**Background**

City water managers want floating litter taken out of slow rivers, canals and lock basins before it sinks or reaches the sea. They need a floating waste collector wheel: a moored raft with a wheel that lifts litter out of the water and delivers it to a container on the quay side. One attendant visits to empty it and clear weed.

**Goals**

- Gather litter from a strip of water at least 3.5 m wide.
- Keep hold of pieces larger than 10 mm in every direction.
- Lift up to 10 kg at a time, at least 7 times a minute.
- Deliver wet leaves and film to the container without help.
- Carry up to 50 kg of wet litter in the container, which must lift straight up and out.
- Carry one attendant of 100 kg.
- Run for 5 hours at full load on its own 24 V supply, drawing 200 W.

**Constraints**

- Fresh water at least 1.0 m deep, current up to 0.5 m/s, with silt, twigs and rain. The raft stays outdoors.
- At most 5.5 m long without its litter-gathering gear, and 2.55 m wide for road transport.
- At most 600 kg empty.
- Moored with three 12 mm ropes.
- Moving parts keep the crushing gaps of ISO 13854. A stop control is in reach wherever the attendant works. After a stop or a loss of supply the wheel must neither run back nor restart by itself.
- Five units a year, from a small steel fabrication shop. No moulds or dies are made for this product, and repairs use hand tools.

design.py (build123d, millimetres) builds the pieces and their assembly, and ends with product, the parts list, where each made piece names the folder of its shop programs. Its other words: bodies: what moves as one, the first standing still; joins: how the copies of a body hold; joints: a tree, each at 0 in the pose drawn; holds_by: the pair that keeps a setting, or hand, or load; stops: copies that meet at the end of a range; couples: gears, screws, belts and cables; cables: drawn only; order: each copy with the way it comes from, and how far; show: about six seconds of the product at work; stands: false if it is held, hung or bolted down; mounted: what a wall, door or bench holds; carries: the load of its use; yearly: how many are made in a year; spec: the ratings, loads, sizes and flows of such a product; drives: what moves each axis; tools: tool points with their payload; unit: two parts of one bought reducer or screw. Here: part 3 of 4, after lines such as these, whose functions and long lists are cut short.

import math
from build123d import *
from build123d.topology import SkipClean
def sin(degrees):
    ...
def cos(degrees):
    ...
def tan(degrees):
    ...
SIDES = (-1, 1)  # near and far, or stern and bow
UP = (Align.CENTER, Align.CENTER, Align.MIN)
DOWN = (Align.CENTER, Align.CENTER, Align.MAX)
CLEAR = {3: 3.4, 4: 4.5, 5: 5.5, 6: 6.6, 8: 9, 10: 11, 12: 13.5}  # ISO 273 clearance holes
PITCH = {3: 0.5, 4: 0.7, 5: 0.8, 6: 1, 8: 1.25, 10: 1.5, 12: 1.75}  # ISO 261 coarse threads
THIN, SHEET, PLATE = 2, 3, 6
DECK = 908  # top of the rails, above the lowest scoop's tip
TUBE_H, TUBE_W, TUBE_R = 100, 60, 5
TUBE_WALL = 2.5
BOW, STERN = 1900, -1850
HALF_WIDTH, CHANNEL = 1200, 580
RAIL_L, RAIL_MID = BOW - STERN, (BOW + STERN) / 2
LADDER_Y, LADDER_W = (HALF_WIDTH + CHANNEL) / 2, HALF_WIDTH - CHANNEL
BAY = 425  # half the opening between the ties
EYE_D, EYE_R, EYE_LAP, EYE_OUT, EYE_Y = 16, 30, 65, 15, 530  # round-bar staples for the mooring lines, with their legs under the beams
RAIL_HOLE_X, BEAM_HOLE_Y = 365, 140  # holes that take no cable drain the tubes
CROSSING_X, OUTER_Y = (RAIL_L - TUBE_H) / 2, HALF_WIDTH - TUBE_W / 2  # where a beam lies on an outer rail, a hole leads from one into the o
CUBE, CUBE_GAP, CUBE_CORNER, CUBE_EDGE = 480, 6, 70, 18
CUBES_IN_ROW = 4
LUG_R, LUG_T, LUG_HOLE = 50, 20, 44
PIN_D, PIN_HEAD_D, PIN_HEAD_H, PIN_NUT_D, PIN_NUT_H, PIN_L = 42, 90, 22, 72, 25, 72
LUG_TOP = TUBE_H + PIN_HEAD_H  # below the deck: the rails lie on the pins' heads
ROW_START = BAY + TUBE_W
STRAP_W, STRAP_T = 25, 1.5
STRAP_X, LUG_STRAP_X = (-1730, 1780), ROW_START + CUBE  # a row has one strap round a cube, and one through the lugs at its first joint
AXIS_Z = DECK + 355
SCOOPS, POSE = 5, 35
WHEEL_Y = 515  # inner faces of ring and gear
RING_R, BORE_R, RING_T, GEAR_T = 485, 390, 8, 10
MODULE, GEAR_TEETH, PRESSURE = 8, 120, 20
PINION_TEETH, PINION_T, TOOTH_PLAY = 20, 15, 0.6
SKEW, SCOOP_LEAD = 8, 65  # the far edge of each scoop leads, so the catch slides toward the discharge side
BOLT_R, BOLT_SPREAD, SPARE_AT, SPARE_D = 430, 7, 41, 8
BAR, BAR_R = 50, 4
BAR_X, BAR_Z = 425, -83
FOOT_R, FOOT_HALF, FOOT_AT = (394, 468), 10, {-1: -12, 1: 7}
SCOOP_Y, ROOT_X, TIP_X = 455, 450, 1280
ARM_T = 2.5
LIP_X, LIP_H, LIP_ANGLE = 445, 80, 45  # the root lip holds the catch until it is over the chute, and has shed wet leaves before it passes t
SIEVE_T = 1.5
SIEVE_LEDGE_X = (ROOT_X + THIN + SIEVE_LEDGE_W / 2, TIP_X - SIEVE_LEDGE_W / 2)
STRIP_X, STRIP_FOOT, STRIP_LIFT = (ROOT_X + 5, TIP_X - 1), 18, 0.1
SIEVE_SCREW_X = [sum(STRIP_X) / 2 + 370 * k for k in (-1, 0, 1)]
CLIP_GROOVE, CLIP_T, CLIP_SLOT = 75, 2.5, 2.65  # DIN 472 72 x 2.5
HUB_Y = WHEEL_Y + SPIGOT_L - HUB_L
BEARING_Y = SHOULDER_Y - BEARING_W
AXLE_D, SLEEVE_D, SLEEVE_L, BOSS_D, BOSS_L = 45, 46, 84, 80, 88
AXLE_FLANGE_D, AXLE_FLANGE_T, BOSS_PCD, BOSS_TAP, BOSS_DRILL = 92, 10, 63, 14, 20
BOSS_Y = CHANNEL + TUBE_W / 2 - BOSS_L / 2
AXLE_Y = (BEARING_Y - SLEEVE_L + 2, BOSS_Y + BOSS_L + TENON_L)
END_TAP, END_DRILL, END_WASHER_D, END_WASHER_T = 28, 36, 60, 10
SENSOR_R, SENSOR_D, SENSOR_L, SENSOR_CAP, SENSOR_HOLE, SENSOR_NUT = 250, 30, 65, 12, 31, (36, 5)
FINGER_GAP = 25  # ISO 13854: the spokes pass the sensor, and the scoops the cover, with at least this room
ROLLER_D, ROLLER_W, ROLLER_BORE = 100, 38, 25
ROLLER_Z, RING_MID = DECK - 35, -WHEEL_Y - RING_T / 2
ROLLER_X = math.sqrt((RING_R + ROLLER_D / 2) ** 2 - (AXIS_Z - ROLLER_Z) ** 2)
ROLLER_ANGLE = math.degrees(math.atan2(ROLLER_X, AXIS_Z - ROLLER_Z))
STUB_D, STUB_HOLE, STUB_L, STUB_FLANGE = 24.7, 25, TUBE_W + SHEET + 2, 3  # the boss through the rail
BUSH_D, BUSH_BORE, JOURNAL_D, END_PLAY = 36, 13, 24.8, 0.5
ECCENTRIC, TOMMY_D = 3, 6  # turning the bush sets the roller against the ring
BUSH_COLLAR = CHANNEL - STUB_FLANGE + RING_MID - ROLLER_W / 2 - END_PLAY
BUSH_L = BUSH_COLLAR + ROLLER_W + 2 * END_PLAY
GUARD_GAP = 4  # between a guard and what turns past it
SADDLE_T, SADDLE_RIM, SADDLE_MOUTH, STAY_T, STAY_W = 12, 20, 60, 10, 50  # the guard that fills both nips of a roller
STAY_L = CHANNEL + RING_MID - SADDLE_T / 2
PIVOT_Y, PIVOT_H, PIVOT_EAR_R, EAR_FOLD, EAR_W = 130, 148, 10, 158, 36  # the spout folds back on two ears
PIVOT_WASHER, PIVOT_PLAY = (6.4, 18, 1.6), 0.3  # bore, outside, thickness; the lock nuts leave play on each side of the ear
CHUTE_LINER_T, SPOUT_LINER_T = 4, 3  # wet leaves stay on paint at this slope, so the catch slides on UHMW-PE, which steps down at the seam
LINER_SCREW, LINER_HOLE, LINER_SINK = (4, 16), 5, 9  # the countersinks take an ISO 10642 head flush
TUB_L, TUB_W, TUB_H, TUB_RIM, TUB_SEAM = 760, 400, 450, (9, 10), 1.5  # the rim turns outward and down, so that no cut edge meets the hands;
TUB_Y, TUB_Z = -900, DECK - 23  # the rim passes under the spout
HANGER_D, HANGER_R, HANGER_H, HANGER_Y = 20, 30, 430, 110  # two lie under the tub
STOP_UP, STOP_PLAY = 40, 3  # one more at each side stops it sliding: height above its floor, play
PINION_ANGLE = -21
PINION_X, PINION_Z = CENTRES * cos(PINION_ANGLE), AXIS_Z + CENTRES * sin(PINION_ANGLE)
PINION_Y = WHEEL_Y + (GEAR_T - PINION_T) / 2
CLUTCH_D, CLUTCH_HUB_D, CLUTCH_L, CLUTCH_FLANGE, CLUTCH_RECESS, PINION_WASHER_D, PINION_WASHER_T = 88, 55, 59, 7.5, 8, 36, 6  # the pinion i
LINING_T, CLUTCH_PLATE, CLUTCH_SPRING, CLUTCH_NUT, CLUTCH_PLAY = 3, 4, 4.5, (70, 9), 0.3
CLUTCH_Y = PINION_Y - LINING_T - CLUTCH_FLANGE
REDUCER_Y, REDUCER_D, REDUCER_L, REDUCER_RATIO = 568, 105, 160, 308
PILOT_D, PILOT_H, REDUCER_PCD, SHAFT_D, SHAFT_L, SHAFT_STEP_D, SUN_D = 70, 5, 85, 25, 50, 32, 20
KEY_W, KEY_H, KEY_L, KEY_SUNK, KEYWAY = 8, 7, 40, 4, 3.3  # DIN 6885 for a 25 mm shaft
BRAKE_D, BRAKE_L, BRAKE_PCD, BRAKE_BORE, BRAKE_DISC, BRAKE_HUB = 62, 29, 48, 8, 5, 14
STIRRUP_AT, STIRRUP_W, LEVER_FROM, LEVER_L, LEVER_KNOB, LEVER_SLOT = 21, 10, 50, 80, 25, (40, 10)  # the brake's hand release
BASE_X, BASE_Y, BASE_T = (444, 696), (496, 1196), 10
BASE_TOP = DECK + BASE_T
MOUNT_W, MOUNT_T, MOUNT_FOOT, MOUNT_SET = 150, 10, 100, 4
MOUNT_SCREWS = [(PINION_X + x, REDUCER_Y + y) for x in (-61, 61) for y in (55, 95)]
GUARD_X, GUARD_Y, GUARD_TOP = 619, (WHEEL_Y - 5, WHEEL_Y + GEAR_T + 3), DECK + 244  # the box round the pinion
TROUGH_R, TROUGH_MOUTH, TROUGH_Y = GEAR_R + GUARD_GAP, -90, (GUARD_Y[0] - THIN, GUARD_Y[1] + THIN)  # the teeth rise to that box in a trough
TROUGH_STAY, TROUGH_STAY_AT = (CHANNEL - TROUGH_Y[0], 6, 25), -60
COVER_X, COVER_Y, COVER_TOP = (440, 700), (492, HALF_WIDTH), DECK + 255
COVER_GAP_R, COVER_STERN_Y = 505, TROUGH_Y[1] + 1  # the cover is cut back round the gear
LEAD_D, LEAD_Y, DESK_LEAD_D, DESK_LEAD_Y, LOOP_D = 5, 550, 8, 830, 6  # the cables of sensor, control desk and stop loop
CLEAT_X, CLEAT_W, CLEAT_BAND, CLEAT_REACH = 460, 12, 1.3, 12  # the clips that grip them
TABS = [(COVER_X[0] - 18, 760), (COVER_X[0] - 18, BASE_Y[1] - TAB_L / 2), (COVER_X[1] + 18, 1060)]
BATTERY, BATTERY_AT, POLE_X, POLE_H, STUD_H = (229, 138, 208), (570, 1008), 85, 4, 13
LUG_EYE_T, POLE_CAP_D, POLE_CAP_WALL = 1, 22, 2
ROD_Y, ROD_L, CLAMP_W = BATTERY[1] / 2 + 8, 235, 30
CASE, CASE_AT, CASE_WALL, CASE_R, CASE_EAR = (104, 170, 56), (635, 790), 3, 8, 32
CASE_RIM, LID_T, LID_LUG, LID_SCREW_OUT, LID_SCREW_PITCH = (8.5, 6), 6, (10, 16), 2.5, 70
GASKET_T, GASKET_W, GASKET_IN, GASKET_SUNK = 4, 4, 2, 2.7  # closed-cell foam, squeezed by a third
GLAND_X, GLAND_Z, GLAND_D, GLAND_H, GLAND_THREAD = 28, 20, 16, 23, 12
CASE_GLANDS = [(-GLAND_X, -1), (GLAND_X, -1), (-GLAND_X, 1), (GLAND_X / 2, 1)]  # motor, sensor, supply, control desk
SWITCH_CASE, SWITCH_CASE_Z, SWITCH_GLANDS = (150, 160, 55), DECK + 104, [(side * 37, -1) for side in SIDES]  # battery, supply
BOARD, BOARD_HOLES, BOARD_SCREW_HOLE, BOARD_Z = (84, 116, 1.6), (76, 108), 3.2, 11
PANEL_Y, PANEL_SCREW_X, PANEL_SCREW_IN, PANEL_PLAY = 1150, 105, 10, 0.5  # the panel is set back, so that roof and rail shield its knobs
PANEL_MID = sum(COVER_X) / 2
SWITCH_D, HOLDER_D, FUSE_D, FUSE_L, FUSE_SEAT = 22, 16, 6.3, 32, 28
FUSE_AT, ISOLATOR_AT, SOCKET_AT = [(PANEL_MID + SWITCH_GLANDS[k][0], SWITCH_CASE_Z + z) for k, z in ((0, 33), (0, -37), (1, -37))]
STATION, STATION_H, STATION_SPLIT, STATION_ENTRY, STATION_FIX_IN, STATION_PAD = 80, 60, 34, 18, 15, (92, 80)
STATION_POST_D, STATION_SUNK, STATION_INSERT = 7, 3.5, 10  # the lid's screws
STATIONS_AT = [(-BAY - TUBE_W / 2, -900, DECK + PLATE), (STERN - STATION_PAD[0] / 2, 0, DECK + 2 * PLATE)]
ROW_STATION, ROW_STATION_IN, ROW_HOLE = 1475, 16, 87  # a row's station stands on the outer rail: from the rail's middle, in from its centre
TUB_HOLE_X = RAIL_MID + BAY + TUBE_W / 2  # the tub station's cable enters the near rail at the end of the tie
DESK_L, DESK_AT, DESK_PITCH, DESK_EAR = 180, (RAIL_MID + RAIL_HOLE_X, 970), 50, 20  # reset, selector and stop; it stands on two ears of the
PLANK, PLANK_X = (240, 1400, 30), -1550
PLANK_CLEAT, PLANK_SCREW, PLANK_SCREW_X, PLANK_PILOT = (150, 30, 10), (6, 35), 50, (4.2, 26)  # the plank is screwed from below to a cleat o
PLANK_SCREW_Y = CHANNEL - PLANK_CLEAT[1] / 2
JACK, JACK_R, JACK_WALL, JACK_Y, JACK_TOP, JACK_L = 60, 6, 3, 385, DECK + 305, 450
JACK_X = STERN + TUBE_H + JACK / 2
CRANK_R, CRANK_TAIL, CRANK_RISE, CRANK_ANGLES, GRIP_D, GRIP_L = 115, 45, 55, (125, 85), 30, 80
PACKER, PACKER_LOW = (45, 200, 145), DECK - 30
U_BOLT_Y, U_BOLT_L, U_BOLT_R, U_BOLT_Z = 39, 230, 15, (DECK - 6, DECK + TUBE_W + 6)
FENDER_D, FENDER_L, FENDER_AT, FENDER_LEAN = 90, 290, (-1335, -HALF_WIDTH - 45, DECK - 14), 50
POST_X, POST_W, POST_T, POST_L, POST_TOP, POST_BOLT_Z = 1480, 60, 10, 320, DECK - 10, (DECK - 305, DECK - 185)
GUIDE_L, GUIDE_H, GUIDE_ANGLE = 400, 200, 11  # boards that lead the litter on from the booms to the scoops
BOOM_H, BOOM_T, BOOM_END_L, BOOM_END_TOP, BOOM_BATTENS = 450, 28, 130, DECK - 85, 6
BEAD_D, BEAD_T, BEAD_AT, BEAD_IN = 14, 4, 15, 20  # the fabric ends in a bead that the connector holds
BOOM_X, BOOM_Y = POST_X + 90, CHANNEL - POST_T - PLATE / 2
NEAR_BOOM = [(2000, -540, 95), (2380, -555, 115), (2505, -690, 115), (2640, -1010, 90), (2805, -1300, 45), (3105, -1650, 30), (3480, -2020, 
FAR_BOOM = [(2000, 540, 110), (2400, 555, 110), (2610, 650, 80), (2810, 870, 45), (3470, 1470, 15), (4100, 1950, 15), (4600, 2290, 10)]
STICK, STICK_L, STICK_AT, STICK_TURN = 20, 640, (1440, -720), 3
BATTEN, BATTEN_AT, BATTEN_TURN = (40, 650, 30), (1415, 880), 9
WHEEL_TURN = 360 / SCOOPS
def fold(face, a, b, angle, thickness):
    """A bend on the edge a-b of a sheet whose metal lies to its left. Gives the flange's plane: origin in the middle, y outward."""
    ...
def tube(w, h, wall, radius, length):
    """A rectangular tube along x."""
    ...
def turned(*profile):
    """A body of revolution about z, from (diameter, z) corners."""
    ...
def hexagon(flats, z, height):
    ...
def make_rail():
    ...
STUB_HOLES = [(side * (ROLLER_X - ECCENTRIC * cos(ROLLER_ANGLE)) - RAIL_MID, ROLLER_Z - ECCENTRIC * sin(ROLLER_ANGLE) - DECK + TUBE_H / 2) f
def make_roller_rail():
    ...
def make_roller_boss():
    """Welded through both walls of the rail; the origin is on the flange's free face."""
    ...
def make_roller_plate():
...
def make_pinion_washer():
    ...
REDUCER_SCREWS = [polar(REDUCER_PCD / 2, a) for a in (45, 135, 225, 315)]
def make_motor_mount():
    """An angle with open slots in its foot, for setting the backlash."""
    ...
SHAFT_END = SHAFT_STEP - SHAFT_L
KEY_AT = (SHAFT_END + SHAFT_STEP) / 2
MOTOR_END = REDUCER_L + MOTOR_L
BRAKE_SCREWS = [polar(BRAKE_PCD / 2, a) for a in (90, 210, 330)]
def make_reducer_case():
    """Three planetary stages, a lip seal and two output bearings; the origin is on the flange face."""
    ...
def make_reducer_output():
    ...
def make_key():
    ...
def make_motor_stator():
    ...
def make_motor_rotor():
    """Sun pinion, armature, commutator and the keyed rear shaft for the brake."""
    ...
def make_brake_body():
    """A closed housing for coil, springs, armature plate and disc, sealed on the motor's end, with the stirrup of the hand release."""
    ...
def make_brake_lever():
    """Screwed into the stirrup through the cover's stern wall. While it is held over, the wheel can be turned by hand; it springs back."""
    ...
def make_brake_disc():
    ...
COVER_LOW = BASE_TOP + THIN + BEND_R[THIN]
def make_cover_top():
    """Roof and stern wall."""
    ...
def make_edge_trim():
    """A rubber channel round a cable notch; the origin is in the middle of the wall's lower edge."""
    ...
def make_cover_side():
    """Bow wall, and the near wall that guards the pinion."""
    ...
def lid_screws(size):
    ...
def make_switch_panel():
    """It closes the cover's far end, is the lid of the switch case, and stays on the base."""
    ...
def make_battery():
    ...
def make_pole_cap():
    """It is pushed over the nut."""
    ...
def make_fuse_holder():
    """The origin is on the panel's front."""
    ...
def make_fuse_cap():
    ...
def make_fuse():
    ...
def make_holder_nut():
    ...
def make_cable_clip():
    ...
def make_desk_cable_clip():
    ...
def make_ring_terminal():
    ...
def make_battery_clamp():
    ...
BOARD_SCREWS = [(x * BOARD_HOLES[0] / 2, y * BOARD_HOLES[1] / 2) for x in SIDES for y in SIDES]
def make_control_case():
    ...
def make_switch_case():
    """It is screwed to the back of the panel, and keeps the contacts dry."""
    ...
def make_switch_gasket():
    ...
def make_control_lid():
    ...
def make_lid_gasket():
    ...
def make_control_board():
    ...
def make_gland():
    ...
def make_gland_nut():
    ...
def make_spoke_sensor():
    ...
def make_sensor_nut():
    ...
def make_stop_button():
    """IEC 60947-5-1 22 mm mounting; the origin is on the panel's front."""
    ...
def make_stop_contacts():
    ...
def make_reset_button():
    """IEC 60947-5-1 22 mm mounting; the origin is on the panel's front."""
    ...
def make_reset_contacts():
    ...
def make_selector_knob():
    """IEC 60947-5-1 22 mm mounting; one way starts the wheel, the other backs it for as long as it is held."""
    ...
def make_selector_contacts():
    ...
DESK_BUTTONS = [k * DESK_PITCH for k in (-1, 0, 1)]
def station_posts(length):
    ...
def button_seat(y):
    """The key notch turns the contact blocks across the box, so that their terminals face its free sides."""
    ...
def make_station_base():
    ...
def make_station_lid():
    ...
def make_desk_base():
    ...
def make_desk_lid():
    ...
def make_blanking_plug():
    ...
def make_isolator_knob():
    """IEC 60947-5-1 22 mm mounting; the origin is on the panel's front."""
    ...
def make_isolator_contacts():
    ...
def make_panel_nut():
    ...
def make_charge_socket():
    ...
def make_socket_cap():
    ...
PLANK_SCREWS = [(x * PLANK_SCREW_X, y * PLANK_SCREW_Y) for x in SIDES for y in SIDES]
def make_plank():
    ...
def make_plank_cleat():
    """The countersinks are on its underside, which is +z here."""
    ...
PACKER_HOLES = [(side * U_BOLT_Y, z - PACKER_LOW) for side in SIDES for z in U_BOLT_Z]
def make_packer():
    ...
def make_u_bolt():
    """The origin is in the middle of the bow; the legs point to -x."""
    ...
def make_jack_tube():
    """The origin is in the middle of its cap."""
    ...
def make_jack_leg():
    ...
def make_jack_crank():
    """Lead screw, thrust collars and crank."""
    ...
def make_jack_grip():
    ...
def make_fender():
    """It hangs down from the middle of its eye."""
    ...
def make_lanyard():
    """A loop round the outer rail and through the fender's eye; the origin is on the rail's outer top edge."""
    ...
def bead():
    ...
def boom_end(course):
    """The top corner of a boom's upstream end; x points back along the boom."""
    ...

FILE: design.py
def boom(side, course):
    """A fence boom along the course of its top edge: hem, flat floats, skirt, chain pocket and upright battens."""
    half = [(3, 0), (4, -40), (BOOM_T / 2, -80), (BOOM_T / 2, -240), (2, -280), (2, 30 - BOOM_H), (10, 15 - BOOM_H), (4, -BOOM_H)]
    points = [Vector(BOOM_X, side * BOOM_Y, BOOM_END_TOP), *[Vector(x, y, DECK - depth) for x, y, depth in course]]
    line = Edge.make_spline(points, [Vector(1, 0, 0), (points[-1] - points[-2]).normalized()])

    def across(share):
        way = line % share
        return Plane(line @ share, (-way.Y, way.X, 0), (way.X, way.Y, 0))

    with BuildPart() as part:
        for k in range(31):
            with BuildSketch(across(k / 30)):
                Polygon(*half[::-1], *[(-x, z) for x, z in half], align=None)
        loft()
        for k in range(1, BOOM_BATTENS):
            with BuildSketch(across(k / BOOM_BATTENS)):
                with Locations((0, -10)):
                    Rectangle(BOOM_T + 6, BOOM_H - 50, align=(Align.CENTER, Align.MAX))
            extrude(amount=12, both=True)
        extrude(Pos(points[0]) * bead(), amount=2 * BEAD_IN - BOOM_H)
        extrude(boom_end(course) * bead(), amount=2 * BEAD_IN - BOOM_H)
    return part.part


def make_near_boom():
    return boom(-1, NEAR_BOOM)


def make_far_boom():
    return boom(1, FAR_BOOM)


def make_boom_connector():
    """One holds a boom to its post; one at the upstream end takes the bridle of its bank line."""
    with BuildPart() as plate:
        with BuildSketch(Plane.XZ):
            with Locations((BOOM_X, BOOM_END_TOP)):
                Rectangle(BOOM_END_L, BOOM_H, align=Align.MAX)
            with Locations(*[(POST_X, z) for z in POST_BOLT_Z]):
                Circle(CLEAR[10] / 2, mode=Mode.SUBTRACT)
        extrude(amount=PLATE / 2, both=True)
        with Locations((BOOM_X, 0, BOOM_END_TOP)):
            Box(2 * BEAD_AT, BEAD_D + PLATE, BOOM_H, align=(Align.MAX, Align.CENTER, Align.MAX))
        extrude(Pos(BOOM_X, 0, BOOM_END_TOP) * bead(), amount=2 * BEAD_IN - BOOM_H, mode=Mode.SUBTRACT)
    return plate.part


def make_guide_board():
    """Bolted on with the boom; the origin is on the post's middle, and z points into the channel."""
    with BuildPart() as board:
        with BuildSketch():
            Rectangle(POST_W, GUIDE_H)
            with GridLocations(0, POST_BOLT_Z[1] - POST_BOLT_Z[0], 1, 2):
                Circle(CLEAR[10] / 2, mode=Mode.SUBTRACT)
        extrude(amount=SHEET)
        wing = fold(Plane.XY, (-POST_W / 2, GUIDE_H / 2), (-POST_W / 2, -GUIDE_H / 2), GUIDE_ANGLE, SHEET)
        with BuildSketch(wing) as outline:
            Rectangle(GUIDE_H, GUIDE_L, align=(Align.CENTER, Align.MIN))
            fillet(outline.vertices().group_by(Axis.Y)[-1], 30)
        extrude(amount=SHEET)
    return board.part


def make_lashing_tube():
    with BuildPart() as stick:
        add(tube(STICK, STICK, THIN, SHEET, STICK_L))
    return stick.part


def make_lashing_batten():
    with BuildPart() as batten:
        Box(*BATTEN, align=UP)
    return batten.part


# ================================================================ standard fasteners
HEX_HEAD = {6: (10, 4), 8: (13, 5.3), 10: (16, 6.4), 12: (18, 7.5)}  # across flats, height
BUTTON_HEAD = {6: (10.5, 3.3, 4), 10: (17.5, 5.5, 6)}  # diameter, height, key
CAP_HEAD = {3: (5.5, 3, 2.5), 4: (7, 4, 3), 8: (13, 8, 6)}
SUNK_HEAD = {4: (8.96, 2.48, 2.5)}
PAN_HEAD = {2.9: (5.5, 2.4), 3.5: (6.6, 2.9)}
LOCK_NUT = {4: (7, 3.2, 5), 6: (10, 5.2, 7.2), 8: (13, 6.8, 9.2), 10: (16, 8.4, 11.4), 12: (18, 10.8, 14.4)}  # across flats, metal height, whole height
WASHER = {4: (4.3, 12, 1), 6: (6.4, 12, 1.6), 8: (8.4, 16, 1.6), 10: (10.5, 30, 2.5)}  # bore, outside, thickness


def shank(d, length):
    return turned((0, -length), (0.85 * d, -length), (d, 0.075 * d - length), (d, 0), (0, 0))


def hex_bolt(d, length):
    with BuildPart() as bolt:
        add(shank(d, length))
        add(hexagon(HEX_HEAD[d][0], 0, HEX_HEAD[d][1]))
    return bolt.part


def socket_screw(d, length, head, crown):
    across, height, key = head[d]
    with BuildPart() as screw:
        add(shank(d, length))
        Cylinder(across / 2, height, align=UP)
        fillet(screw.edges().group_by(Axis.Z)[-1], crown * height)
        with BuildSketch(Plane.XY.offset(height)):
            RegularPolygon(key / 2, 6, major_radius=False)
        extrude(amount=-0.55 * height, mode=Mode.SUBTRACT)
    return screw.part


def tapping_screw(d, length):
    across, height = PAN_HEAD[d]
    with BuildPart() as screw:
        add(turned((0, -length), (0.2 * d, -length), (d, 0.8 * d - length), (d, 0), (across, 0), (across, height / 2), (0.66 * across, height), (0, height)))
        with Locations(*[Location((0, 0, height), (0, 0, a)) for a in (0, 90)]):
            Box(d, 0.2 * d, height, mode=Mode.SUBTRACT)
    return screw.part


def lock_nut(d):
    flats, metal, whole = LOCK_NUT[d]
    with BuildPart() as nut:
        add(hexagon(flats, 0, metal))
        add(turned((0, metal), (0.94 * flats, metal), (0.8 * flats, whole), (0, whole)))
        Cylinder(d / 2, whole, align=UP, mode=Mode.SUBTRACT)
    return nut.part


def washer(d):
    bore, outside, thickness = WASHER[d]
    return turned((bore, 0), (outside, 0), (outside, thickness), (bore, thickness))


def make_wheel_screw():
    return socket_screw(10, 30, BUTTON_HEAD, 0.85)


def make_button_screw():
    return socket_screw(6, 16, BUTTON_HEAD, 0.85)


def make_ledge_screw():
    return socket_screw(6, 12, BUTTON_HEAD, 0.85)


def make_short_screw():
    return socket_screw(6, 10, BUTTON_HEAD, 0.85)


def make_cap_screw():
    return socket_screw(8, 20, CAP_HEAD, 0.1)


def make_brake_screw():
    return socket_screw(3, 35, CAP_HEAD, 0.1)


def make_short_bolt():
    return hex_bolt(10, 20)


def make_pinion_bolt():
    return hex_bolt(10, 25)


def make_boom_bolt():
    return hex_bolt(10, 35)


def make_axle_bolt():
    return hex_bolt(12, 30)


def make_roller_bolt():
    return hex_bolt(12, 180)


def make_station_screw():
    return socket_screw(4, 8, CAP_HEAD, 0.1)


def make_station_lid_screw():
    return socket_screw(3, 30, CAP_HEAD, 0.1)


def make_battery_rod():
    with BuildPart() as rod:
        Cylinder(3, ROD_L, align=DOWN)
    return rod.part


def make_board_screw():
    return tapping_screw(2.9, 9.5)


def make_lid_screw():
    return tapping_screw(3.5, 16)


def make_plank_screw():
    d, length = PLANK_SCREW
    with BuildPart() as screw:
        add(turned((0, -length), (0.5, -length), (d, 1.2 * d - length), (d, -d / 2), (2 * d, 0), (0, 0)))
        with Locations(*[Rot(0, 0, a) for a in (0, 90)]):
            Box(d, 0.2 * d, 0.8 * d, mode=Mode.SUBTRACT)
    return screw.part


def make_liner_screw():
    d, length = LINER_SCREW
    across, height, key = SUNK_HEAD[d]
    with BuildPart() as screw:
        add(shank(d, length))
        Cone(d / 2, across / 2, height, align=DOWN)
        with BuildSketch():
            RegularPolygon(key / 2, 6, major_radius=False)
        extrude(amount=-0.6 * height, mode=Mode.SUBTRACT)
    return screw.part


def make_nut_m4():
    return lock_nut(4)


def make_nut_m6():
    return lock_nut(6)


def make_nut_m8():
    return lock_nut(8)


def make_nut_m10():
    return lock_nut(10)


def make_nut_m12():
    return lock_nut(12)


def make_liner_washer():
    return washer(4)


def make_washer_m6():
    return washer(6)


def make_washer_m8():
    return washer(8)


def make_large_washer():
    return washer(10)


# ================================================================ places
TO_FAR, TO_NEAR, TO_STERN, TO_BELOW = Rot(-90, 0, 0), Rot(90, 0, 0), Rot(0, -90, 0), Rot(180, 0, 0)  # where a piece's z points
ACROSS, RIB = Rot(0, 0, 90), Plane.YZ.location
OUTWARD = {-1: TO_NEAR, 1: TO_FAR}
AXLE = Pos(0, 0, AXIS_Z)
WHEEL = AXLE * Rot(0, -POSE, 0)
SEATS = [WHEEL * Rot(0, -WHEEL_TURN * k, 0) for k in range(SCOOPS)]
SCOOP = [seat * Pos(0, 0, SCOOP_LEAD) * Rot(SKEW, 0, 0) for seat in SEATS]
FEET = [(seat * Rot(0, -FOOT_AT[side], 0), side) for seat in SEATS for side in SIDES]
SIEVE_SCREWS = [scoop * on_dish(x, side * SIEVE_SCREW_ARC) for scoop in SCOOP for side in SIDES for x in SIEVE_SCREW_X]
LEDGE_SCREWS = [scoop * on_dish(x, arc) for scoop in SCOOP for arc in LEDGE_SCREW_ARCS for x in SIEVE_LEDGE_X]

STRIPS = [scoop * on_dish(0, side * SIEVE_SCREW_ARC) * Pos((side < 0) * sum(STRIP_X), 0, SIEVE_T + STRIP_LIFT) * Rot(0, 0, 180 * (side < 0)) for scoop in SCOOP for side in SIDES]
WHEEL_BOLTS = [(foot * Pos(BOLT_R * cos(BOLT_SPREAD), 0, k * BOLT_R * sin(BOLT_SPREAD)), side) for foot, side in FEET for k in SIDES]
ROWS = [(end, side) for side in SIDES for end in SIDES]
LUG_PINS = [Pos(end * (ROW_START + CUBE * k), side * LADDER_Y + y * CUBE / 2, DECK - LUG_TOP) for end, side in ROWS for k in range(1, CUBES_IN_ROW) for y in SIDES]
BUSHES = [Pos(side * ROLLER_X, STUB_FLANGE - CHANNEL, ROLLER_Z) * Rot(0, 90 + side * (90 - ROLLER_ANGLE), 0) * TO_FAR for side in SIDES]
ROLLER_ENDS = [bush * Pos(ECCENTRIC, 0, BUSH_L) for bush in BUSHES]
MOTOR = Pos(PINION_X, REDUCER_Y, PINION_Z) * TO_FAR
PINION_TURN = PINION_ANGLE + 180 + 180 / PINION_TEETH - (POSE - PINION_ANGLE) % (360 / GEAR_TEETH) * GEAR_TEETH / PINION_TEETH
OUTPUT = MOTOR * Rot(0, 0, -PINION_TURN)
CLUTCH = OUTPUT * Pos(0, 0, CLUTCH_Y - REDUCER_Y)
SHAFT_CAP = CLUTCH * Pos(0, 0, CLUTCH_RECESS) * TO_BELOW
BOSS_FACE, AXLE_END = AXLE * Pos(0, BOSS_Y + BOSS_L, 0) * TO_FAR, AXLE * Pos(0, BEARING_Y - SLEEVE_L, 0) * TO_NEAR
PIVOTS = [CHUTE * Pos(side * PIVOT_X, PIVOT_Y, PIVOT_H) * Rot(0, side * 90, 0) for side in SIDES]
LINER_SCREWS = [CHUTE * Pos(*at, THIN + thickness) for screws, thickness in ((CHUTE_LINER_SCREWS, CHUTE_LINER_T), (SPOUT_LINER_SCREWS, SPOUT_LINER_T)) for at in screws]
LINER_WASHERS = [CHUTE * Pos(at) * TO_BELOW for at in CHUTE_LINER_SCREWS + SPOUT_LINER_SCREWS]
HALF_TURN = Rot(0, 0, 180)
RAILS = [Pos(RAIL_MID, y, DECK - TUBE_H / 2) * turn for y, turn in ((TUBE_W / 2 - HALF_WIDTH, HALF_TURN), (CHANNEL + TUBE_W / 2, HALF_TURN), (HALF_WIDTH - TUBE_W / 2, Rot()))]
BEAMS = [Pos(x, 0, DECK + TUBE_W / 2) * ACROSS for x in (STERN + TUBE_H / 2, BOW - TUBE_H / 2)]
ROW_STATIONS = [Pos(RAIL_MID + end * ROW_STATION, side * (OUTER_Y - ROW_STATION_IN), DECK + PLATE) * Rot(0, 0, -90) for end, side in ROWS]  # their cables enter at the stern and bow ends
GROMMETS = [RAILS[0] * Pos(TUB_HOLE_X, 0, TUBE_H / 2), RAILS[2] * Pos(RAIL_HOLE_X, -TUBE_W / 2, 0) * TO_NEAR, *[BEAMS[0] * Pos(side * BEAM_HOLE_Y, TUBE_H / 2, 0) * TO_FAR for side in SIDES],
            *[station * Pos(0, end * ROW_HOLE, -PLATE) for station in ROW_STATIONS for end in SIDES]]
EYES = [Pos(x, y, DECK - EYE_D / 2) * Rot(0, 0, 180 * (x < 0)) for x, y in ((STERN, -EYE_Y), (BOW, -EYE_Y), (BOW, EYE_Y))]
BOOM_TIPS = [boom_end(course) * Pos(-BOOM_X, 0, -BOOM_END_TOP) for course in (NEAR_BOOM, FAR_BOOM)]
SENSOR_Y = WHEEL_Y + GEAR_T + FINGER_GAP
TUB = Pos(0, TUB_Y, TUB_Z)
HANGERS = [*[(0, side * HANGER_Y, -TUB_H - HANGER_D / 2) for side in SIDES], *[(0, side * (TUB_W / 2 + HANGER_D / 2 + STOP_PLAY), STOP_UP - TUB_H) for side in SIDES]]
CONTROL = Pos(*CASE_AT, BASE_TOP)
CASE_EARS = [CONTROL * Pos(0, side * (CASE[1] / 2 + CASE_EAR), PLATE) for side in SIDES]
SWITCHES = Pos(PANEL_MID, PANEL_Y - SHEET - SWITCH_CASE[2], SWITCH_CASE_Z) * TO_FAR
STATIONS = [*[Pos(at) for at in STATIONS_AT], *ROW_STATIONS]
DESK = Pos(*DESK_AT, BASE_TOP)
BOXES = [*[(station, STATION) for station in STATIONS[:2]], (DESK, DESK_L), *[(station, STATION) for station in ROW_STATIONS]]
TUB_GLAND, PLUG, *STATION_GLANDS = [box * Pos(0, end * length / 2, STATION_ENTRY) * OUTWARD[end] for box, length in BOXES for end in SIDES]
ROW_GLANDS = {-1: STATION_GLANDS[4:8], 1: STATION_GLANDS[8:]}  # on each side from stern to bow, two to a station
GLANDS = [*[case * Pos(x, end * size[1] / 2, GLAND_Z) * OUTWARD[end] for case, size, holes in ((CONTROL, CASE, CASE_GLANDS), (SWITCHES, SWITCH_CASE, SWITCH_GLANDS)) for x, end in holes], TUB_GLAND, *STATION_GLANDS]
CELL = Pos(*BATTERY_AT, BASE_TOP)
POLES = [CELL * Pos(side * POLE_X, 0, BATTERY[2] + POLE_H) for side in SIDES]  # plus, minus
ISOLATOR, SOCKET, HOLDER = [Pos(x, PANEL_Y, z) * TO_FAR for x, z in (ISOLATOR_AT, SOCKET_AT, FUSE_AT)]
RESET, SELECTOR, STOP = [DESK * button_seat(y) for y in DESK_BUTTONS]
STOPS = [STOP, *[station * button_seat(0) for station in STATIONS]]
JACKS = [Pos(JACK_X, side * JACK_Y, JACK_TOP) for side in SIDES]
CRANKS = [jack * Rot(0, 0, angle) for jack, angle in zip(JACKS, CRANK_ANGLES)]
U_NUTS = [Pos(STERN - PACKER[0], side * JACK_Y + y, PACKER_LOW + z) * TO_STERN for side in SIDES for y, z in PACKER_HOLES]
BOOM_BOLTS = [(side, z) for side in SIDES for z in POST_BOLT_Z]
LASHING_TUBE, LASHING_BATTEN = Pos(*STICK_AT, DECK) * Rot(0, 0, STICK_TURN), Pos(*BATTEN_AT, DECK) * Rot(0, 0, BATTEN_TURN)
FOOT_SCREWS = [(PANEL_MID + side * PANEL_SCREW_X, BASE_Y[1] - PANEL_SCREW_IN) for side in SIDES]
SHEET_SCREWS = [*[CHUTE * Pos(*at, THIN) for row in CHUTE_SCREWS for at in row], *[Pos(*at, BASE_TOP + THIN) for at in TABS]]


def copies(piece, places):
    return [place * piece for place in places]


if __name__ == "__main__":
    assembly = Compound(children=[
        *copies(make_rail(), RAILS),  # Rail
        Pos(RAIL_MID, -CHANNEL - TUBE_W / 2, DECK - TUBE_H / 2) * make_roller_rail(),  # Roller rail-1
        *copies(make_tie(), [Pos(end * (BAY + TUBE_W / 2), side * LADDER_Y, DECK - TUBE_H / 2) * ACROSS for end, side in ROWS]),  # Tie
        *copies(make_beam(), BEAMS),  # Beam
        *copies(make_grommet(), GROMMETS),  # Grommet
        *copies(make_corner_grommet(), [Pos(RAIL_MID - CROSSING_X, side * OUTER_Y, DECK + TUBE_WALL) for side in SIDES]),  # Corner grommet
        *copies(make_mooring_eye(), EYES),  # Mooring eye
        *copies(make_pedestal_plate(), [AXLE * Pos(0, y, 0) * TO_NEAR for y in (CHANNEL, CHANNEL + TUBE_W + PLATE)]),  # Pedestal plate
        AXLE * Pos(0, BOSS_Y, 0) * TO_FAR * make_axle_boss(),  # Axle boss-1
        Pos(0, 0, DECK) * make_drive_base(),  # Drive base-1
        make_nip_guard(),  # Nip guard-1
        Pos(0, GUARD_Y[1] + SHEET, 0) * TO_NEAR * make_guard_skirt(),  # Guard skirt-1
        *copies(make_trough_wall(), [AXLE * Pos(0, y, 0) * TO_NEAR for y in (GUARD_Y[0], TROUGH_Y[1])]),  # Trough wall
        AXLE * Pos(0, TROUGH_Y[1], 0) * TO_NEAR * make_trough_floor(),  # Trough floor-1
        AXLE * Rot(0, -TROUGH_STAY_AT, 0) * Pos(TROUGH_R + THIN + TROUGH_STAY[1] / 2, CHANNEL - TROUGH_STAY[0] / 2, 0) * ACROSS * make_trough_stay(),  # Trough stay-1
        *copies(make_plank_cleat(), [Pos(PLANK_X, side * PLANK_SCREW_Y, DECK) * TO_BELOW for side in SIDES]),  # Plank cleat
        *copies(make_guard_stay(), [Pos(side * (ROLLER_X + ROLLER_D / 2 + GUARD_GAP + SADDLE_RIM / 2), STAY_L / 2 - CHANNEL, ROLLER_Z) * ACROSS for side in SIDES]),  # Guard stay
        *copies(make_roller_guard(), [Pos(side * ROLLER_X, RING_MID + SADDLE_T / 2, ROLLER_Z) * Rot(0, -side * ROLLER_ANGLE, 0) * TO_NEAR for side in SIDES]),  # Roller guard
        *copies(make_station_pad(), [station * Pos(0, 0, -PLATE) for station in STATIONS]),  # Station pad
        *copies(make_roller_boss(), [bush * Pos(ECCENTRIC, 0, 0) * TO_BELOW for bush in BUSHES]),  # Roller boss
        *copies(make_roller_plate(), [Pos(RAIL_MID + x, -CHANNEL - TUBE_W, DECK - TUBE_H / 2) * TO_NEAR for x, _ in STUB_HOLES]),  # Roller plate
        *copies(make_boom_post(), [Pos(POST_X, side * (CHANNEL - POST_T / 2), POST_TOP - POST_L / 2) * TO_STERN for side in SIDES]),  # Boom post
        *copies(make_tub_hanger(), [Pos((TUB * Pos(at)).position) for at in HANGERS]),  # Tub hanger
        make_chute_rest(),  # Chute rest-1
        make_keeper(),  # Keeper-1
        *copies(make_dock_cube(), [Pos(x, side * LADDER_Y, DECK) for end, side in ROWS for x in sorted(end * (ROW_START + CUBE * (k + 0.5)) for k in range(CUBES_IN_ROW))]),  # Dock cube
        *copies(make_lug_pin(), LUG_PINS),  # Lug pin
        *copies(make_lug_nut(), [pin * Pos(0, 0, -2 * LUG_T) * TO_BELOW for pin in LUG_PINS]),  # Lug nut
        *copies(make_strap(), [Pos(x, side * LADDER_Y, DECK) for side in SIDES for x in STRAP_X]),  # Strap
        *copies(make_lug_strap(), [Pos(end * LUG_STRAP_X, side * LADDER_Y, DECK) for end, side in ROWS]),  # Lug strap
        *copies(make_strap_ratchet(), [Pos(x, side * (LADDER_Y - 100), DECK + STRAP_T) for side in SIDES for x in (STRAP_X[0], -LUG_STRAP_X, LUG_STRAP_X, STRAP_X[1])]),  # Strap ratchet
        *copies(make_roller_bush(), BUSHES),  # Roller bush
        *copies(make_roller(), [bush * Pos(0, 0, BUSH_COLLAR + END_PLAY) for bush in BUSHES]),  # Roller
        *copies(make_roller_bolt(), [end * Pos(0, 0, END_WASHER_T) for end in ROLLER_ENDS]),  # Roller bolt
        *copies(make_nut_m12(), [bush * Pos(ECCENTRIC, 0, -STUB_FLANGE - STUB_L) * TO_BELOW for bush in BUSHES]),  # Nut M12
        AXLE * Pos(0, AXLE_Y[0], 0) * TO_FAR * make_axle(),  # Axle-1
        BOSS_FACE * make_axle_flange(),  # Axle flange-1
        *copies(make_end_washer(), [AXLE_END, *ROLLER_ENDS]),  # End washer
        AXLE_END * Pos(0, 0, END_WASHER_T) * make_axle_bolt(),  # Axle bolt-1
        AXLE * Pos(0, BEARING_Y, 0) * TO_FAR * make_bearing_inner(),  # Bearing inner-1
        AXLE * Pos(0, BEARING_Y, 0) * TO_FAR * make_bearing_outer(),  # Bearing outer-1
        AXLE * Pos(0, BEARING_Y - CLIP_T, 0) * TO_FAR * make_circlip(),  # Circlip-1
        WHEEL * Pos(0, HUB_Y, 0) * TO_FAR * make_hub(),  # Hub-1
        WHEEL * Pos(0, WHEEL_Y + GEAR_T, 0) * TO_NEAR * make_gear(),  # Gear-1
        *copies(make_short_bolt(), [WHEEL * Pos(x, WHEEL_Y + GEAR_T, z) * TO_FAR for x, z in HUB_SCREWS]),  # Short bolt
        WHEEL * Pos(0, -WHEEL_Y, 0) * TO_NEAR * make_ring(),  # Ring-1
        *copies(make_cross_bar(), [scoop * Pos(BAR_X, BAR_Z * tan(SKEW), BAR_Z) * ACROSS for scoop in SCOOP]),  # Cross bar
        *copies(make_bar_foot(), [foot * Pos(0, side * (WHEEL_Y - PLATE) + PLATE * (side > 0), 0) * TO_NEAR for foot, side in FEET]),  # Bar foot
        *copies(make_near_arm(), SCOOP),  # Near arm
        *copies(make_far_arm(), SCOOP),  # Far arm
        *copies(make_root_rib(), [scoop * Pos(ROOT_X, 0, 0) * RIB for scoop in SCOOP]),  # Root rib
        *copies(make_root_lip(), [scoop * Pos(LIP_X, 0, BAR_Z + BAR / 2) * Rot(0, LIP_ANGLE, 0) for scoop in SCOOP]),  # Root lip
        *copies(make_tip_rib(), [scoop * Pos(TIP_X, 0, 0) * RIB for scoop in SCOOP]),  # Tip rib
        *copies(make_sieve_ledge(), [scoop * Pos(x, 0, 0) for scoop in SCOOP for x in SIEVE_LEDGE_X]),  # Sieve ledge
        *copies(make_sieve(), SCOOP),  # Sieve
        *copies(make_edge_strip(), STRIPS),  # Edge strip
        *copies(make_ledge_screw(), [at * Pos(0, 0, SIEVE_T) for at in LEDGE_SCREWS]),  # Ledge screw
        *copies(make_button_screw(), [*[at * Pos(0, 0, SIEVE_T + STRIP_LIFT + THIN) for at in SIEVE_SCREWS], *[ear * Pos(0, 0, WASHER[6][2]) for ear in CASE_EARS],
                                      *[Pos(x, 2 * PLATE - CHANNEL, z) * TO_FAR for x, z in KEEPER_SCREWS], *[pivot * Pos(0, 0, -THIN) * TO_BELOW for pivot in PIVOTS]]),  # Button screw
        *copies(make_wheel_screw(), [at * Pos(0, side * (WHEEL_Y + (GEAR_T if side > 0 else RING_T)), 0) * OUTWARD[side] for at, side in WHEEL_BOLTS]),  # Wheel screw
        AXLE * Pos(0, BEARING_Y - SLEEVE_L, 0) * TO_FAR * make_carrier_sleeve(),  # Carrier sleeve-1
        make_chute_carrier(),  # Chute carrier-1
        CHUTE * make_chute(),  # Chute-1
        CHUTE * make_spout(),  # Spout-1
        CHUTE * Pos(0, 0, THIN) * make_chute_liner(),  # Chute liner-1
        CHUTE * Pos(0, 0, THIN) * make_spout_liner(),  # Spout liner-1
        *copies(make_liner_screw(), LINER_SCREWS),  # Liner screw
        *copies(make_liner_washer(), LINER_WASHERS),  # Liner washer
        *copies(make_nut_m4(), [at * Pos(0, 0, WASHER[4][2]) for at in LINER_WASHERS]),  # Nut M4
        *copies(make_pivot_washer(), [pivot * Pos(0, 0, z) for z in (0, PIVOT_GAP) for pivot in PIVOTS]),  # Pivot washer
        TUB * make_tub(),  # Tub-1
        make_motor_mount(),  # Motor mount-1
        *copies(make_washer_m8(), [Pos(*at, BASE_TOP + MOUNT_T) for at in MOUNT_SCREWS]),  # Washer M8
        MOTOR * make_reducer_case(),  # Reducer case-1
        OUTPUT * make_reducer_output(),  # Reducer output-1
        MOTOR * make_motor_stator(),  # Motor stator-1
        MOTOR * make_motor_rotor(),  # Motor rotor-1
        MOTOR * Pos(0, 0, MOTOR_END) * make_brake_body(),  # Brake body-1
        MOTOR * Pos(0, 0, MOTOR_END) * make_brake_disc(),  # Brake disc-1
        MOTOR * Pos(-LEVER_FROM, 0, MOTOR_END + STIRRUP_AT) * TO_STERN * make_brake_lever(),  # Brake lever-1
        *copies(make_brake_screw(), [MOTOR * Pos(*at, MOTOR_END + BRAKE_L) for at in BRAKE_SCREWS]),  # Brake screw
        *copies(make_cap_screw(), [*[MOTOR * Pos(*at, -MOUNT_T) * TO_BELOW for at in REDUCER_SCREWS], *[Pos(*at, BASE_TOP + MOUNT_T + WASHER[8][2]) for at in MOUNT_SCREWS],
                                   *[BOSS_FACE * Pos(*at, AXLE_FLANGE_T) for at in BOSS_SCREWS]]),  # Cap screw
        OUTPUT * Pos(SHAFT_D / 2 - KEY_SUNK, 0, KEY_AT) * make_key(),  # Key-1
        OUTPUT * Pos(0, 0, PINION_Y - REDUCER_Y) * make_pinion(),  # Pinion-1
        CLUTCH * make_clutch_hub(),  # Clutch hub-1
        *copies(make_clutch_lining(), [CLUTCH * Pos(0, 0, z) for z in LINING_Z]),  # Clutch lining
        CLUTCH * Pos(0, 0, CLUTCH_PLATE_Z) * make_clutch_plate(),  # Clutch plate-1
        CLUTCH * Pos(0, 0, CLUTCH_NUT_Z) * make_clutch_nut(),  # Clutch nut-1
        SHAFT_CAP * make_pinion_washer(),  # Pinion washer-1
        SHAFT_CAP * Pos(0, 0, PINION_WASHER_T) * make_pinion_bolt(),  # Pinion bolt-1
        make_cover_top(),  # Cover top-1
        make_cover_side(),  # Cover side-1
        *copies(make_edge_trim(), [Pos(COVER_X[0] + THIN / 2, y, COVER_LOW) for y in (LEAD_Y, DESK_LEAD_Y)]),  # Edge trim
        Pos(0, COVER_STERN_Y + SHEET, 0) * TO_NEAR * make_nip_cheek(),  # Nip cheek-1
        make_switch_panel(),  # Switch panel-1
        SWITCHES * make_switch_case(),  # Switch case-1
        SWITCHES * Pos(0, 0, SWITCH_CASE[2] - GASKET_SUNK) * make_switch_gasket(),  # Switch gasket-1
        Pos(CLEAT_X, LEAD_Y, BASE_TOP) * make_cable_clip(),  # Cable clip-1
        Pos(CLEAT_X, DESK_LEAD_Y, BASE_TOP) * make_desk_cable_clip(),  # Desk cable clip-1
        *copies(make_short_screw(), [*[at * Pos(0, 0, WASHER[6][2]) for at in SHEET_SCREWS], *[Pos(*at, BASE_TOP + SHEET) for at in FOOT_SCREWS], *[Pos(*at, BASE_TOP + 2 * CLEAT_BAND) for at in CLIP_SCREWS]]),  # Short screw
        CELL * make_battery(),  # Battery-1
        *copies(make_battery_rod(), [CELL * Pos(0, side * ROD_Y, ROD_L - BASE_T) for side in SIDES]),  # Battery rod
        CELL * Pos(0, 0, BATTERY[2]) * make_battery_clamp(),  # Battery clamp-1
        *copies(make_ring_terminal(), POLES),  # Ring terminal
        *copies(make_nut_m8(), [pole * Pos(0, 0, LUG_EYE_T) for pole in POLES]),  # Nut M8
        *copies(make_pole_cap(), [pole * Pos(0, 0, LUG_EYE_T) for pole in POLES]),  # Pole cap
        CONTROL * make_control_case(),  # Control case-1
        CONTROL * Pos(0, 0, BOARD_Z) * make_control_board(),  # Control board-1
        *copies(make_board_screw(), [CONTROL * Pos(*at, BOARD_Z + BOARD[2]) for at in BOARD_SCREWS]),  # Board screw
        CONTROL * Pos(0, 0, CASE[2] - GASKET_SUNK) * make_lid_gasket(),  # Lid gasket-1
        CONTROL * Pos(0, 0, CASE[2]) * make_control_lid(),  # Control lid-1
        *copies(make_lid_screw(), [case * Pos(*at, size[2] + lid) for case, size, lid in ((CONTROL, CASE, LID_T), (SWITCHES, SWITCH_CASE, SHEET)) for at in lid_screws(size)]),  # Lid screw
        *copies(make_washer_m6(), [*SHEET_SCREWS, *CASE_EARS]),  # Washer M6
        *copies(make_gland(), GLANDS),  # Gland
        PLUG * make_blanking_plug(),  # Blanking plug-1
        *copies(make_gland_nut(), [gland * Pos(0, 0, -CASE_WALL) * TO_BELOW for gland in (*GLANDS, PLUG)]),  # Gland nut
        AXLE * Pos(0, SENSOR_Y, -SENSOR_R) * TO_FAR * make_spoke_sensor(),  # Spoke sensor-1
        *copies(make_sensor_nut(), [AXLE * Pos(0, CHANNEL, -SENSOR_R) * TO_FAR, AXLE * Pos(0, CHANNEL - PLATE, -SENSOR_R) * TO_NEAR]),  # Sensor nut
        *copies(make_station_base(), STATIONS),  # Station base
        DESK * make_desk_base(),  # Desk base-1
        *copies(make_station_screw(), [box * Pos(*at, SHEET) for box, length in BOXES for at in station_corners(length, STATION_FIX_IN)]),  # Station screw
        *copies(make_station_lid(), STATIONS),  # Station lid
        DESK * make_desk_lid(),  # Desk lid-1
        *copies(make_station_lid_screw(), [box * Pos(*at, STATION_H - STATION_SUNK) for box, length in BOXES for at in station_posts(length)]),  # Station lid screw
        *copies(make_stop_button(), STOPS),  # Stop button
        *copies(make_stop_contacts(), STOPS),  # Stop contacts

        RESET * make_reset_button(),  # Reset button-1
        RESET * make_reset_contacts(),  # Reset contacts-1
        SELECTOR * make_selector_knob(),  # Selector knob-1
        SELECTOR * make_selector_contacts(),  # Selector contacts-1
        ISOLATOR * make_isolator_knob(),  # Isolator knob-1
        ISOLATOR * make_isolator_contacts(),  # Isolator contacts-1
        *copies(make_panel_nut(), [at * Pos(0, 0, -SHEET) * TO_BELOW for at in (ISOLATOR, SOCKET, RESET, SELECTOR, *STOPS)]),  # Panel nut
        SOCKET * make_charge_socket(),  # Charge socket-1
        SOCKET * make_socket_cap(),  # Socket cap-1
        HOLDER * make_fuse_holder(),  # Fuse holder-1
        HOLDER * Pos(0, 0, -SHEET) * TO_BELOW * make_holder_nut(),  # Holder nut-1
        HOLDER * Pos(0, 0, -FUSE_SEAT) * make_fuse(),  # Fuse-1
        HOLDER * make_fuse_cap(),  # Fuse cap-1
        Pos(PLANK_X, 0, DECK) * make_plank(),  # Plank-1
        *copies(make_plank_screw(), [Pos(PLANK_X + x, y, DECK - PLANK_CLEAT[2]) * TO_BELOW for x, y in PLANK_SCREWS]),  # Plank screw
        *copies(make_jack_tube(), JACKS),  # Jack tube
        *copies(make_jack_leg(), JACKS),  # Jack leg
        *copies(make_jack_crank(), CRANKS),  # Jack crank
        *copies(make_jack_grip(), [crank * Pos(CRANK_R, 0, CRANK_RISE + 20) for crank in CRANKS]),  # Jack grip
        *copies(make_packer(), [Pos(STERN - PACKER[0] / 2, side * JACK_Y, PACKER_LOW) for side in SIDES]),  # Packer
        *copies(make_u_bolt(), [Pos(JACK_X + JACK / 2 + 5, side * JACK_Y, z) for side in SIDES for z in U_BOLT_Z]),  # U-bolt
        *copies(make_large_washer(), U_NUTS),  # Large washer
        Pos(FENDER_AT) * Rot(0, FENDER_LEAN, 0) * make_fender(),  # Fender-1
        Pos(FENDER_AT[0], -HALF_WIDTH, DECK) * make_lanyard(),  # Lanyard-1
        make_near_boom(),  # Near boom-1
        make_far_boom(),  # Far boom-1
        *copies(make_boom_connector(), [*[Pos(0, side * BOOM_Y, 0) for side in SIDES], *BOOM_TIPS]),  # Boom connector
        *copies(make_guide_board(), [Pos(POST_X, side * (BOOM_Y - PLATE / 2), sum(POST_BOLT_Z) / 2) * OUTWARD[-side] for side in SIDES]),  # Guide board
        *copies(make_boom_bolt(), [Pos(POST_X, side * (BOOM_Y - PLATE / 2 - SHEET), z) * OUTWARD[-side] for side, z in BOOM_BOLTS]),  # Boom bolt
        LASHING_TUBE * Pos(0, 0, STICK / 2) * make_lashing_tube(),  # Lashing tube-1
        LASHING_BATTEN * make_lashing_batten(),  # Lashing batten-1
        *copies(make_nut_m6(), [*[at * Pos(0, 0, -ARM_T) * TO_BELOW for at in SIEVE_SCREWS], *[CELL * Pos(0, side * ROD_Y, BATTERY[2] + PLATE) for side in SIDES],
                                *[pivot * Pos(0, 0, PIVOT_GAP + PIVOT_WASHER[2]) for pivot in PIVOTS], *[at * Pos(0, 0, -THIN) * TO_BELOW for at in LEDGE_SCREWS]]),  # Nut M6
        *copies(make_nut_m10(), [*[at * Pos(0, side * (WHEEL_Y - PLATE), 0) * OUTWARD[-side] for at, side in WHEEL_BOLTS], *[at * Pos(0, 0, WASHER[10][2]) for at in U_NUTS],
                                 *[Pos(POST_X, side * CHANNEL, z) * OUTWARD[side] for side, z in BOOM_BOLTS]]),  # Nut M10
    ])

# ================================================================ product
GALVANISED, STAINLESS, STEEL = "#c3c9ce zinc steel", "stainless steel", "mild steel S235"


def made(name, material=STEEL, finish=GALVANISED, **more):
    return {name: {"folder": name.lower().replace(" ", "_"), "material": material, "finish": finish, **more}}


def unit(bought, material, finish, grams, *threads):
    return {"bought": bought, "material": material, "finish": finish, "grams": grams, **({"threads": list(threads)} if threads else {})}


def thread(male, d, start, end, pitch=None):
    """From and to a height on the z axis, or a point."""
    start, end = [list(p) if isinstance(p, tuple) else [0, 0, p] for p in (start, end)]
    return {"male": male, "d": d, "pitch": pitch or PITCH[d], "from": start, "to": end}


def fastener(size):
    return {"bought": size, "material": "stainless steel 304", "finish": STAINLESS}


def named(piece, first, last=None):
    return [f"{piece}-{k}" for k in range(first, (last or first) + 1)]


def spot(place, *at):
    return [round(v, 2) for v in (place * Pos(*at)).position] if at else [round(v, 2) for v in place.position]


def way(place, *direction):
    return [round(v, 5) for v in (place * Pos(*direction)).position - place.position]


def put(names, direction, travel, **more):
    return {"put": names if isinstance(names, list) else [names], "from": list(direction), "travel": travel, **more}


def cable(d, finish, *points):
    """Each point is a place on the frame and the cable's direction there."""
    return {"d": d, "finish": finish, "through": [["frame", list(at), list(direction)] for at, direction in points]}


X, Y, Z, NX, NY, NZ = (1, 0, 0), (0, 1, 0), (0, 0, 1), (-1, 0, 0), (0, -1, 0), (0, 0, -1)
GEAR_MOTOR = "planetary gear motor 24 V 160 W, 3000 rpm, reducer 308:1, 105 mm, 195 N m, IP65"
BRAKE = "enclosed spring-applied brake 1 N m with hand release, 24 V, bore 8, 62 x 29, IP65"
SLIP_CLUTCH = "stainless friction torque limiter 88 mm, bore 25 with keyway, set to 175 N m"
BEARING = "self-aligning ball bearing 2207-2RS stainless, 35 x 72 x 23"
PROP_JACK = "trailer prop jack with lead screw, 60 mm square, 500 kg"
STOP_SWITCH = "latching emergency stop switch, 22 mm mounting, 2 NC contacts 24 V 3 A, IP65"
STOP_BOX = "enclosure for one 22 mm button, 80 x 80 x 60, with seal, M3 inserts and two M16 entries, IP66"
DESK_BOX = "enclosure for three 22 mm buttons, 180 x 80 x 60, with seal, M3 inserts and two M16 entries, IP66"
RESET_SWITCH = "industrial push button 22 mm, momentary, flush, 1 NO, 24 V 3 A, IP65"
RUN_SWITCH = "panel selector switch 22 mm, 3 positions, spring return, 2 NO, 24 V 3 A, IP65"
MAIN_SWITCH = "battery isolator switch 22 mm, 48 V 32 A, IP65"
FENCE_BOOM = "fence boom 450 mm, coated fabric with foam floats, ballast chain and end connector"
RATCHET_STRAP = "ratchet strap 25 mm, 400 daN"
CABLE_GLAND = "nylon cable gland M16 x 1.5 with seal and locknut, IP68"
SENSOR = "inductive proximity sensor M30, 40 mm range, PNP, 24 V, IP68"
CHARGE_SOCKET = "sealed panel socket 22 mm with cap, 2 female contacts, 20 A, IP68"
FUSE_HOLDER = "panel fuse holder for 6.3 x 32, 20 A, IP67"
SIDE_PIN = "hollow dock cube side pin with nut, HDPE"

pieces = {
    **{k: v for name in ("Rail", "Roller rail", "Tie", "Beam", "Mooring eye", "Pedestal plate", "Boom post", "Tub hanger", "Ring", "Gear", "Cross bar", "Bar foot", "Near arm", "Far arm",
                         "Root rib", "Tip rib", "Edge strip", "Carrier sleeve", "Motor mount", "Cover top", "Cover side", "Switch panel", "Battery clamp", "Axle boss", "Drive base", "Chute rest",
                         "Chute carrier", "End washer", "Nip guard", "Roller boss", "Sieve ledge", "Root lip", "Guard skirt", "Nip cheek", "Roller guard", "Guard stay", "Keeper", "Station pad",
                         "Trough wall", "Trough floor", "Trough stay", "Plank cleat", "Roller plate") for k, v in made(name).items()},
    **made("Hub", "structural steel S355", "zinc steel"),
    **made("Sieve", "aluminium 5052-H32", "#b4b6b5 aluminium"),
    **made("Guide board", "aluminium 5052-H32", "aluminium"),
    **{k: v for name in ("Axle", "Axle flange", "Roller bush", "Pinion", "Pinion washer") for k, v in made(name, "stainless steel 304", STAINLESS).items()},
    **made("Roller", "acetal (POM)", "black plastic"),
    **made("Chute", "aluminium 5052-H32", "#dcd6d0 paint"),
    **made("Spout", "aluminium 5052-H32", "#dcd6d0 paint"),
    **made("Lashing tube", "aluminium 6063-T6", "aluminium"),
    **made("Plank", "pine", "#a3805f paint"),
    **made("Packer", "acacia", "#b8966f paint"),
    **made("Lashing batten", "pine", "pine"),
    **made("Control case", "PA12", "grey plastic"),
    **made("Control lid", "PA12", "grey plastic"),
    **made("Lid gasket", "foam", "black rubber"),
    **made("Switch case", "PA12", "grey plastic"),
    **made("Switch gasket", "foam", "black rubber"),
    **made("Control board", "FR4", "green"),
    **made("Chute liner", "UHMW-PE", "#dcd6d0 plastic"),  # both liners are of UV-stabilised sheet
    **made("Spout liner", "UHMW-PE", "#dcd6d0 plastic"),
    "Dock cube": unit("modular dock cube 480 x 480 x 360, blow-moulded HDPE", "HDPE", "#35363a plastic", 5500),
    "Lug pin": unit(SIDE_PIN, "HDPE", "#2b2c2f plastic", 220, thread(True, PIN_D, -2 * LUG_T + 4, -PIN_L, 6)),
    "Lug nut": unit(SIDE_PIN, "HDPE", "#2b2c2f plastic", 55, thread(False, PIN_D, 0, PIN_NUT_H, 6)),
    "Strap": {**unit(RATCHET_STRAP, "polyester fabric webbing", "#1650c8 fabric", 70), "flexible": True},
    "Lug strap": {**unit(RATCHET_STRAP, "polyester fabric webbing", "#1650c8 fabric", 70), "flexible": True},
    "Strap ratchet": unit(RATCHET_STRAP, STEEL, "zinc steel", 180),
    **made("Tub", "aluminium 5052-H32", "aluminium"),  # its corner seams are TIG-welded
    "Fender": unit("boat fender 90 x 290, inflatable", "PVC", "#0a5fd6 plastic", 450),
    "Lanyard": unit("braided cord 6 mm", "polyester cord", "#e6dccb fabric", 12),
    "Near boom": unit(FENCE_BOOM, "PVC-coated fabric", "#d81e28 plastic", 10500),
    "Far boom": unit(FENCE_BOOM, "PVC-coated fabric", "#d81e28 plastic", 13500),
    "Boom connector": unit(FENCE_BOOM, "aluminium 6063-T6", "aluminium", 1200),
    "Jack tube": unit(PROP_JACK, STEEL, "#d2482a paint", 2400),
    "Jack leg": unit(PROP_JACK, STEEL, "#d2482a paint", 2500),
    "Jack crank": unit(PROP_JACK, STEEL, "#d2482a paint", 1100),
    "Jack grip": unit(PROP_JACK, "PP", "grey plastic", 35),
    "U-bolt": unit("square U-bolt M10, 68 x 225", STEEL, "zinc steel", 320, *[thread(True, 10, (-U_BOLT_L, side * U_BOLT_Y, 0), (60 - U_BOLT_L, side * U_BOLT_Y, 0)) for side in SIDES]),
    "Bearing inner": unit(BEARING, "stainless steel 420", STAINLESS, 130),
    "Bearing outer": unit(BEARING, "stainless steel 420", STAINLESS, 290),
    "Circlip": {**unit("stainless circlip DIN 472 72 x 2.5", "stainless spring steel 301", STAINLESS, 20), "flexible": True},
    "Reducer case": unit(GEAR_MOTOR, STEEL, "black paint", 4300, *[thread(False, 8, (x, y, 0), (x, y, 18)) for x, y in REDUCER_SCREWS]),
    "Reducer output": unit(GEAR_MOTOR, "alloy steel 42CrMo4", "steel", 3100, thread(False, 10, SHAFT_END, SHAFT_END + 24)),
    "Motor stator": unit(GEAR_MOTOR, STEEL, "black paint", 2100, *[thread(False, 3, (x, y, MOTOR_END), (x, y, MOTOR_END - 9)) for x, y in BRAKE_SCREWS]),
    "Motor rotor": unit(GEAR_MOTOR, "electrical steel M400-50A", "steel", 1300),
    "Brake body": unit(BRAKE, STEEL, "zinc steel", 560, thread(False, 6, (-LEVER_FROM, 0, STIRRUP_AT), (STIRRUP_W + 2 - LEVER_FROM, 0, STIRRUP_AT))),
    "Brake lever": unit(BRAKE, "stainless steel 304", "black paint", 45, thread(True, 6, -STIRRUP_W, 0)),
    "Brake disc": unit(BRAKE, "aluminium 6061-T6", "black paint", 25),
    "Clutch hub": unit(SLIP_CLUTCH, "stainless steel 304", STAINLESS, 1050, thread(True, CLUTCH_HUB_D, CLUTCH_NUT_Z - 3, CLUTCH_L, 2)),
    "Clutch lining": unit(SLIP_CLUTCH, "phenolic friction lining", "#5a4634 plastic", 20),
    "Clutch plate": unit(SLIP_CLUTCH, "stainless steel 304", STAINLESS, 195),
    "Clutch nut": unit(SLIP_CLUTCH, "stainless steel 304", STAINLESS, 125, thread(False, CLUTCH_HUB_D, 0, CLUTCH_NUT[1], 2)),
    "Key": unit("parallel key DIN6885 B 8 x 7 x 40", "stainless steel 316", STAINLESS, 18),
    "Battery": unit("LiFePO4 battery 24 V 50 Ah with protection board and thermistor, sealed IP65, 229 x 138 x 208", "ABS", "black plastic", 9800,
                    *[thread(True, 8, (side * POLE_X, 0, BATTERY[2] + POLE_H), (side * POLE_X, 0, BATTERY[2] + POLE_H + STUD_H)) for side in SIDES]),
    "Pole cap": unit("insulating cap for an M8 terminal", "rubber EPDM", "black rubber", 5),
    "Fuse": unit("ceramic cartridge fuse 6.3 x 32, 15 A slow, 125 V DC", "ceramic", "white plastic", 3),
    "Fuse holder": unit(FUSE_HOLDER, "PBT-GF30 V0", "black plastic", 14, thread(True, HOLDER_D, -14, 0, 1), thread(False, 12, -5, 3, 1)),
    "Fuse cap": unit(FUSE_HOLDER, "PBT-GF30 V0", "black plastic", 6, thread(True, 12, -5, 3, 1)),
    "Holder nut": unit(FUSE_HOLDER, "brass", "nickel", 3, thread(False, HOLDER_D, 0, 3, 1)),
    "Cable clip": unit("nylon cable clamp for 5 mm, hole 6.6", "PA6", "black plastic", 1),
    "Desk cable clip": unit("nylon cable clamp for 8 mm, hole 6.6", "PA6", "black plastic", 1.2),
    "Edge trim": unit("rubber edge trim, U-section for 2 mm sheet", "rubber EPDM", "black rubber", 1),
    "Ring terminal": unit("ring terminal M8, 2.5 mm2", "copper", "tin", 3),
    "Gland": unit(CABLE_GLAND, "PA6", "light grey plastic", 6, thread(True, GLAND_D, 0, -GLAND_THREAD, 1.5)),
    "Gland nut": unit(CABLE_GLAND, "PA6", "light grey plastic", 1.6, thread(False, GLAND_D, 0, 5, 1.5)),
    "Blanking plug": unit("nylon blanking plug M16 x 1.5 with seal, IP68", "PA6", "light grey plastic", 4, thread(True, GLAND_D, 0, -GLAND_THREAD, 1.5)),
    "Grommet": unit("push-in rubber grommet for a 12 mm hole, 12 x 8, 2.5 mm panel", "rubber EPDM", "black rubber", 0.8),
    "Corner grommet": unit("push-in rubber grommet for a 12 mm hole, 12 x 8, 5 mm panel", "rubber EPDM", "black rubber", 1),
    "Pivot washer": unit("nylon washer 6.4 x 18 x 1.6", "PA6", "white plastic", 0.4),
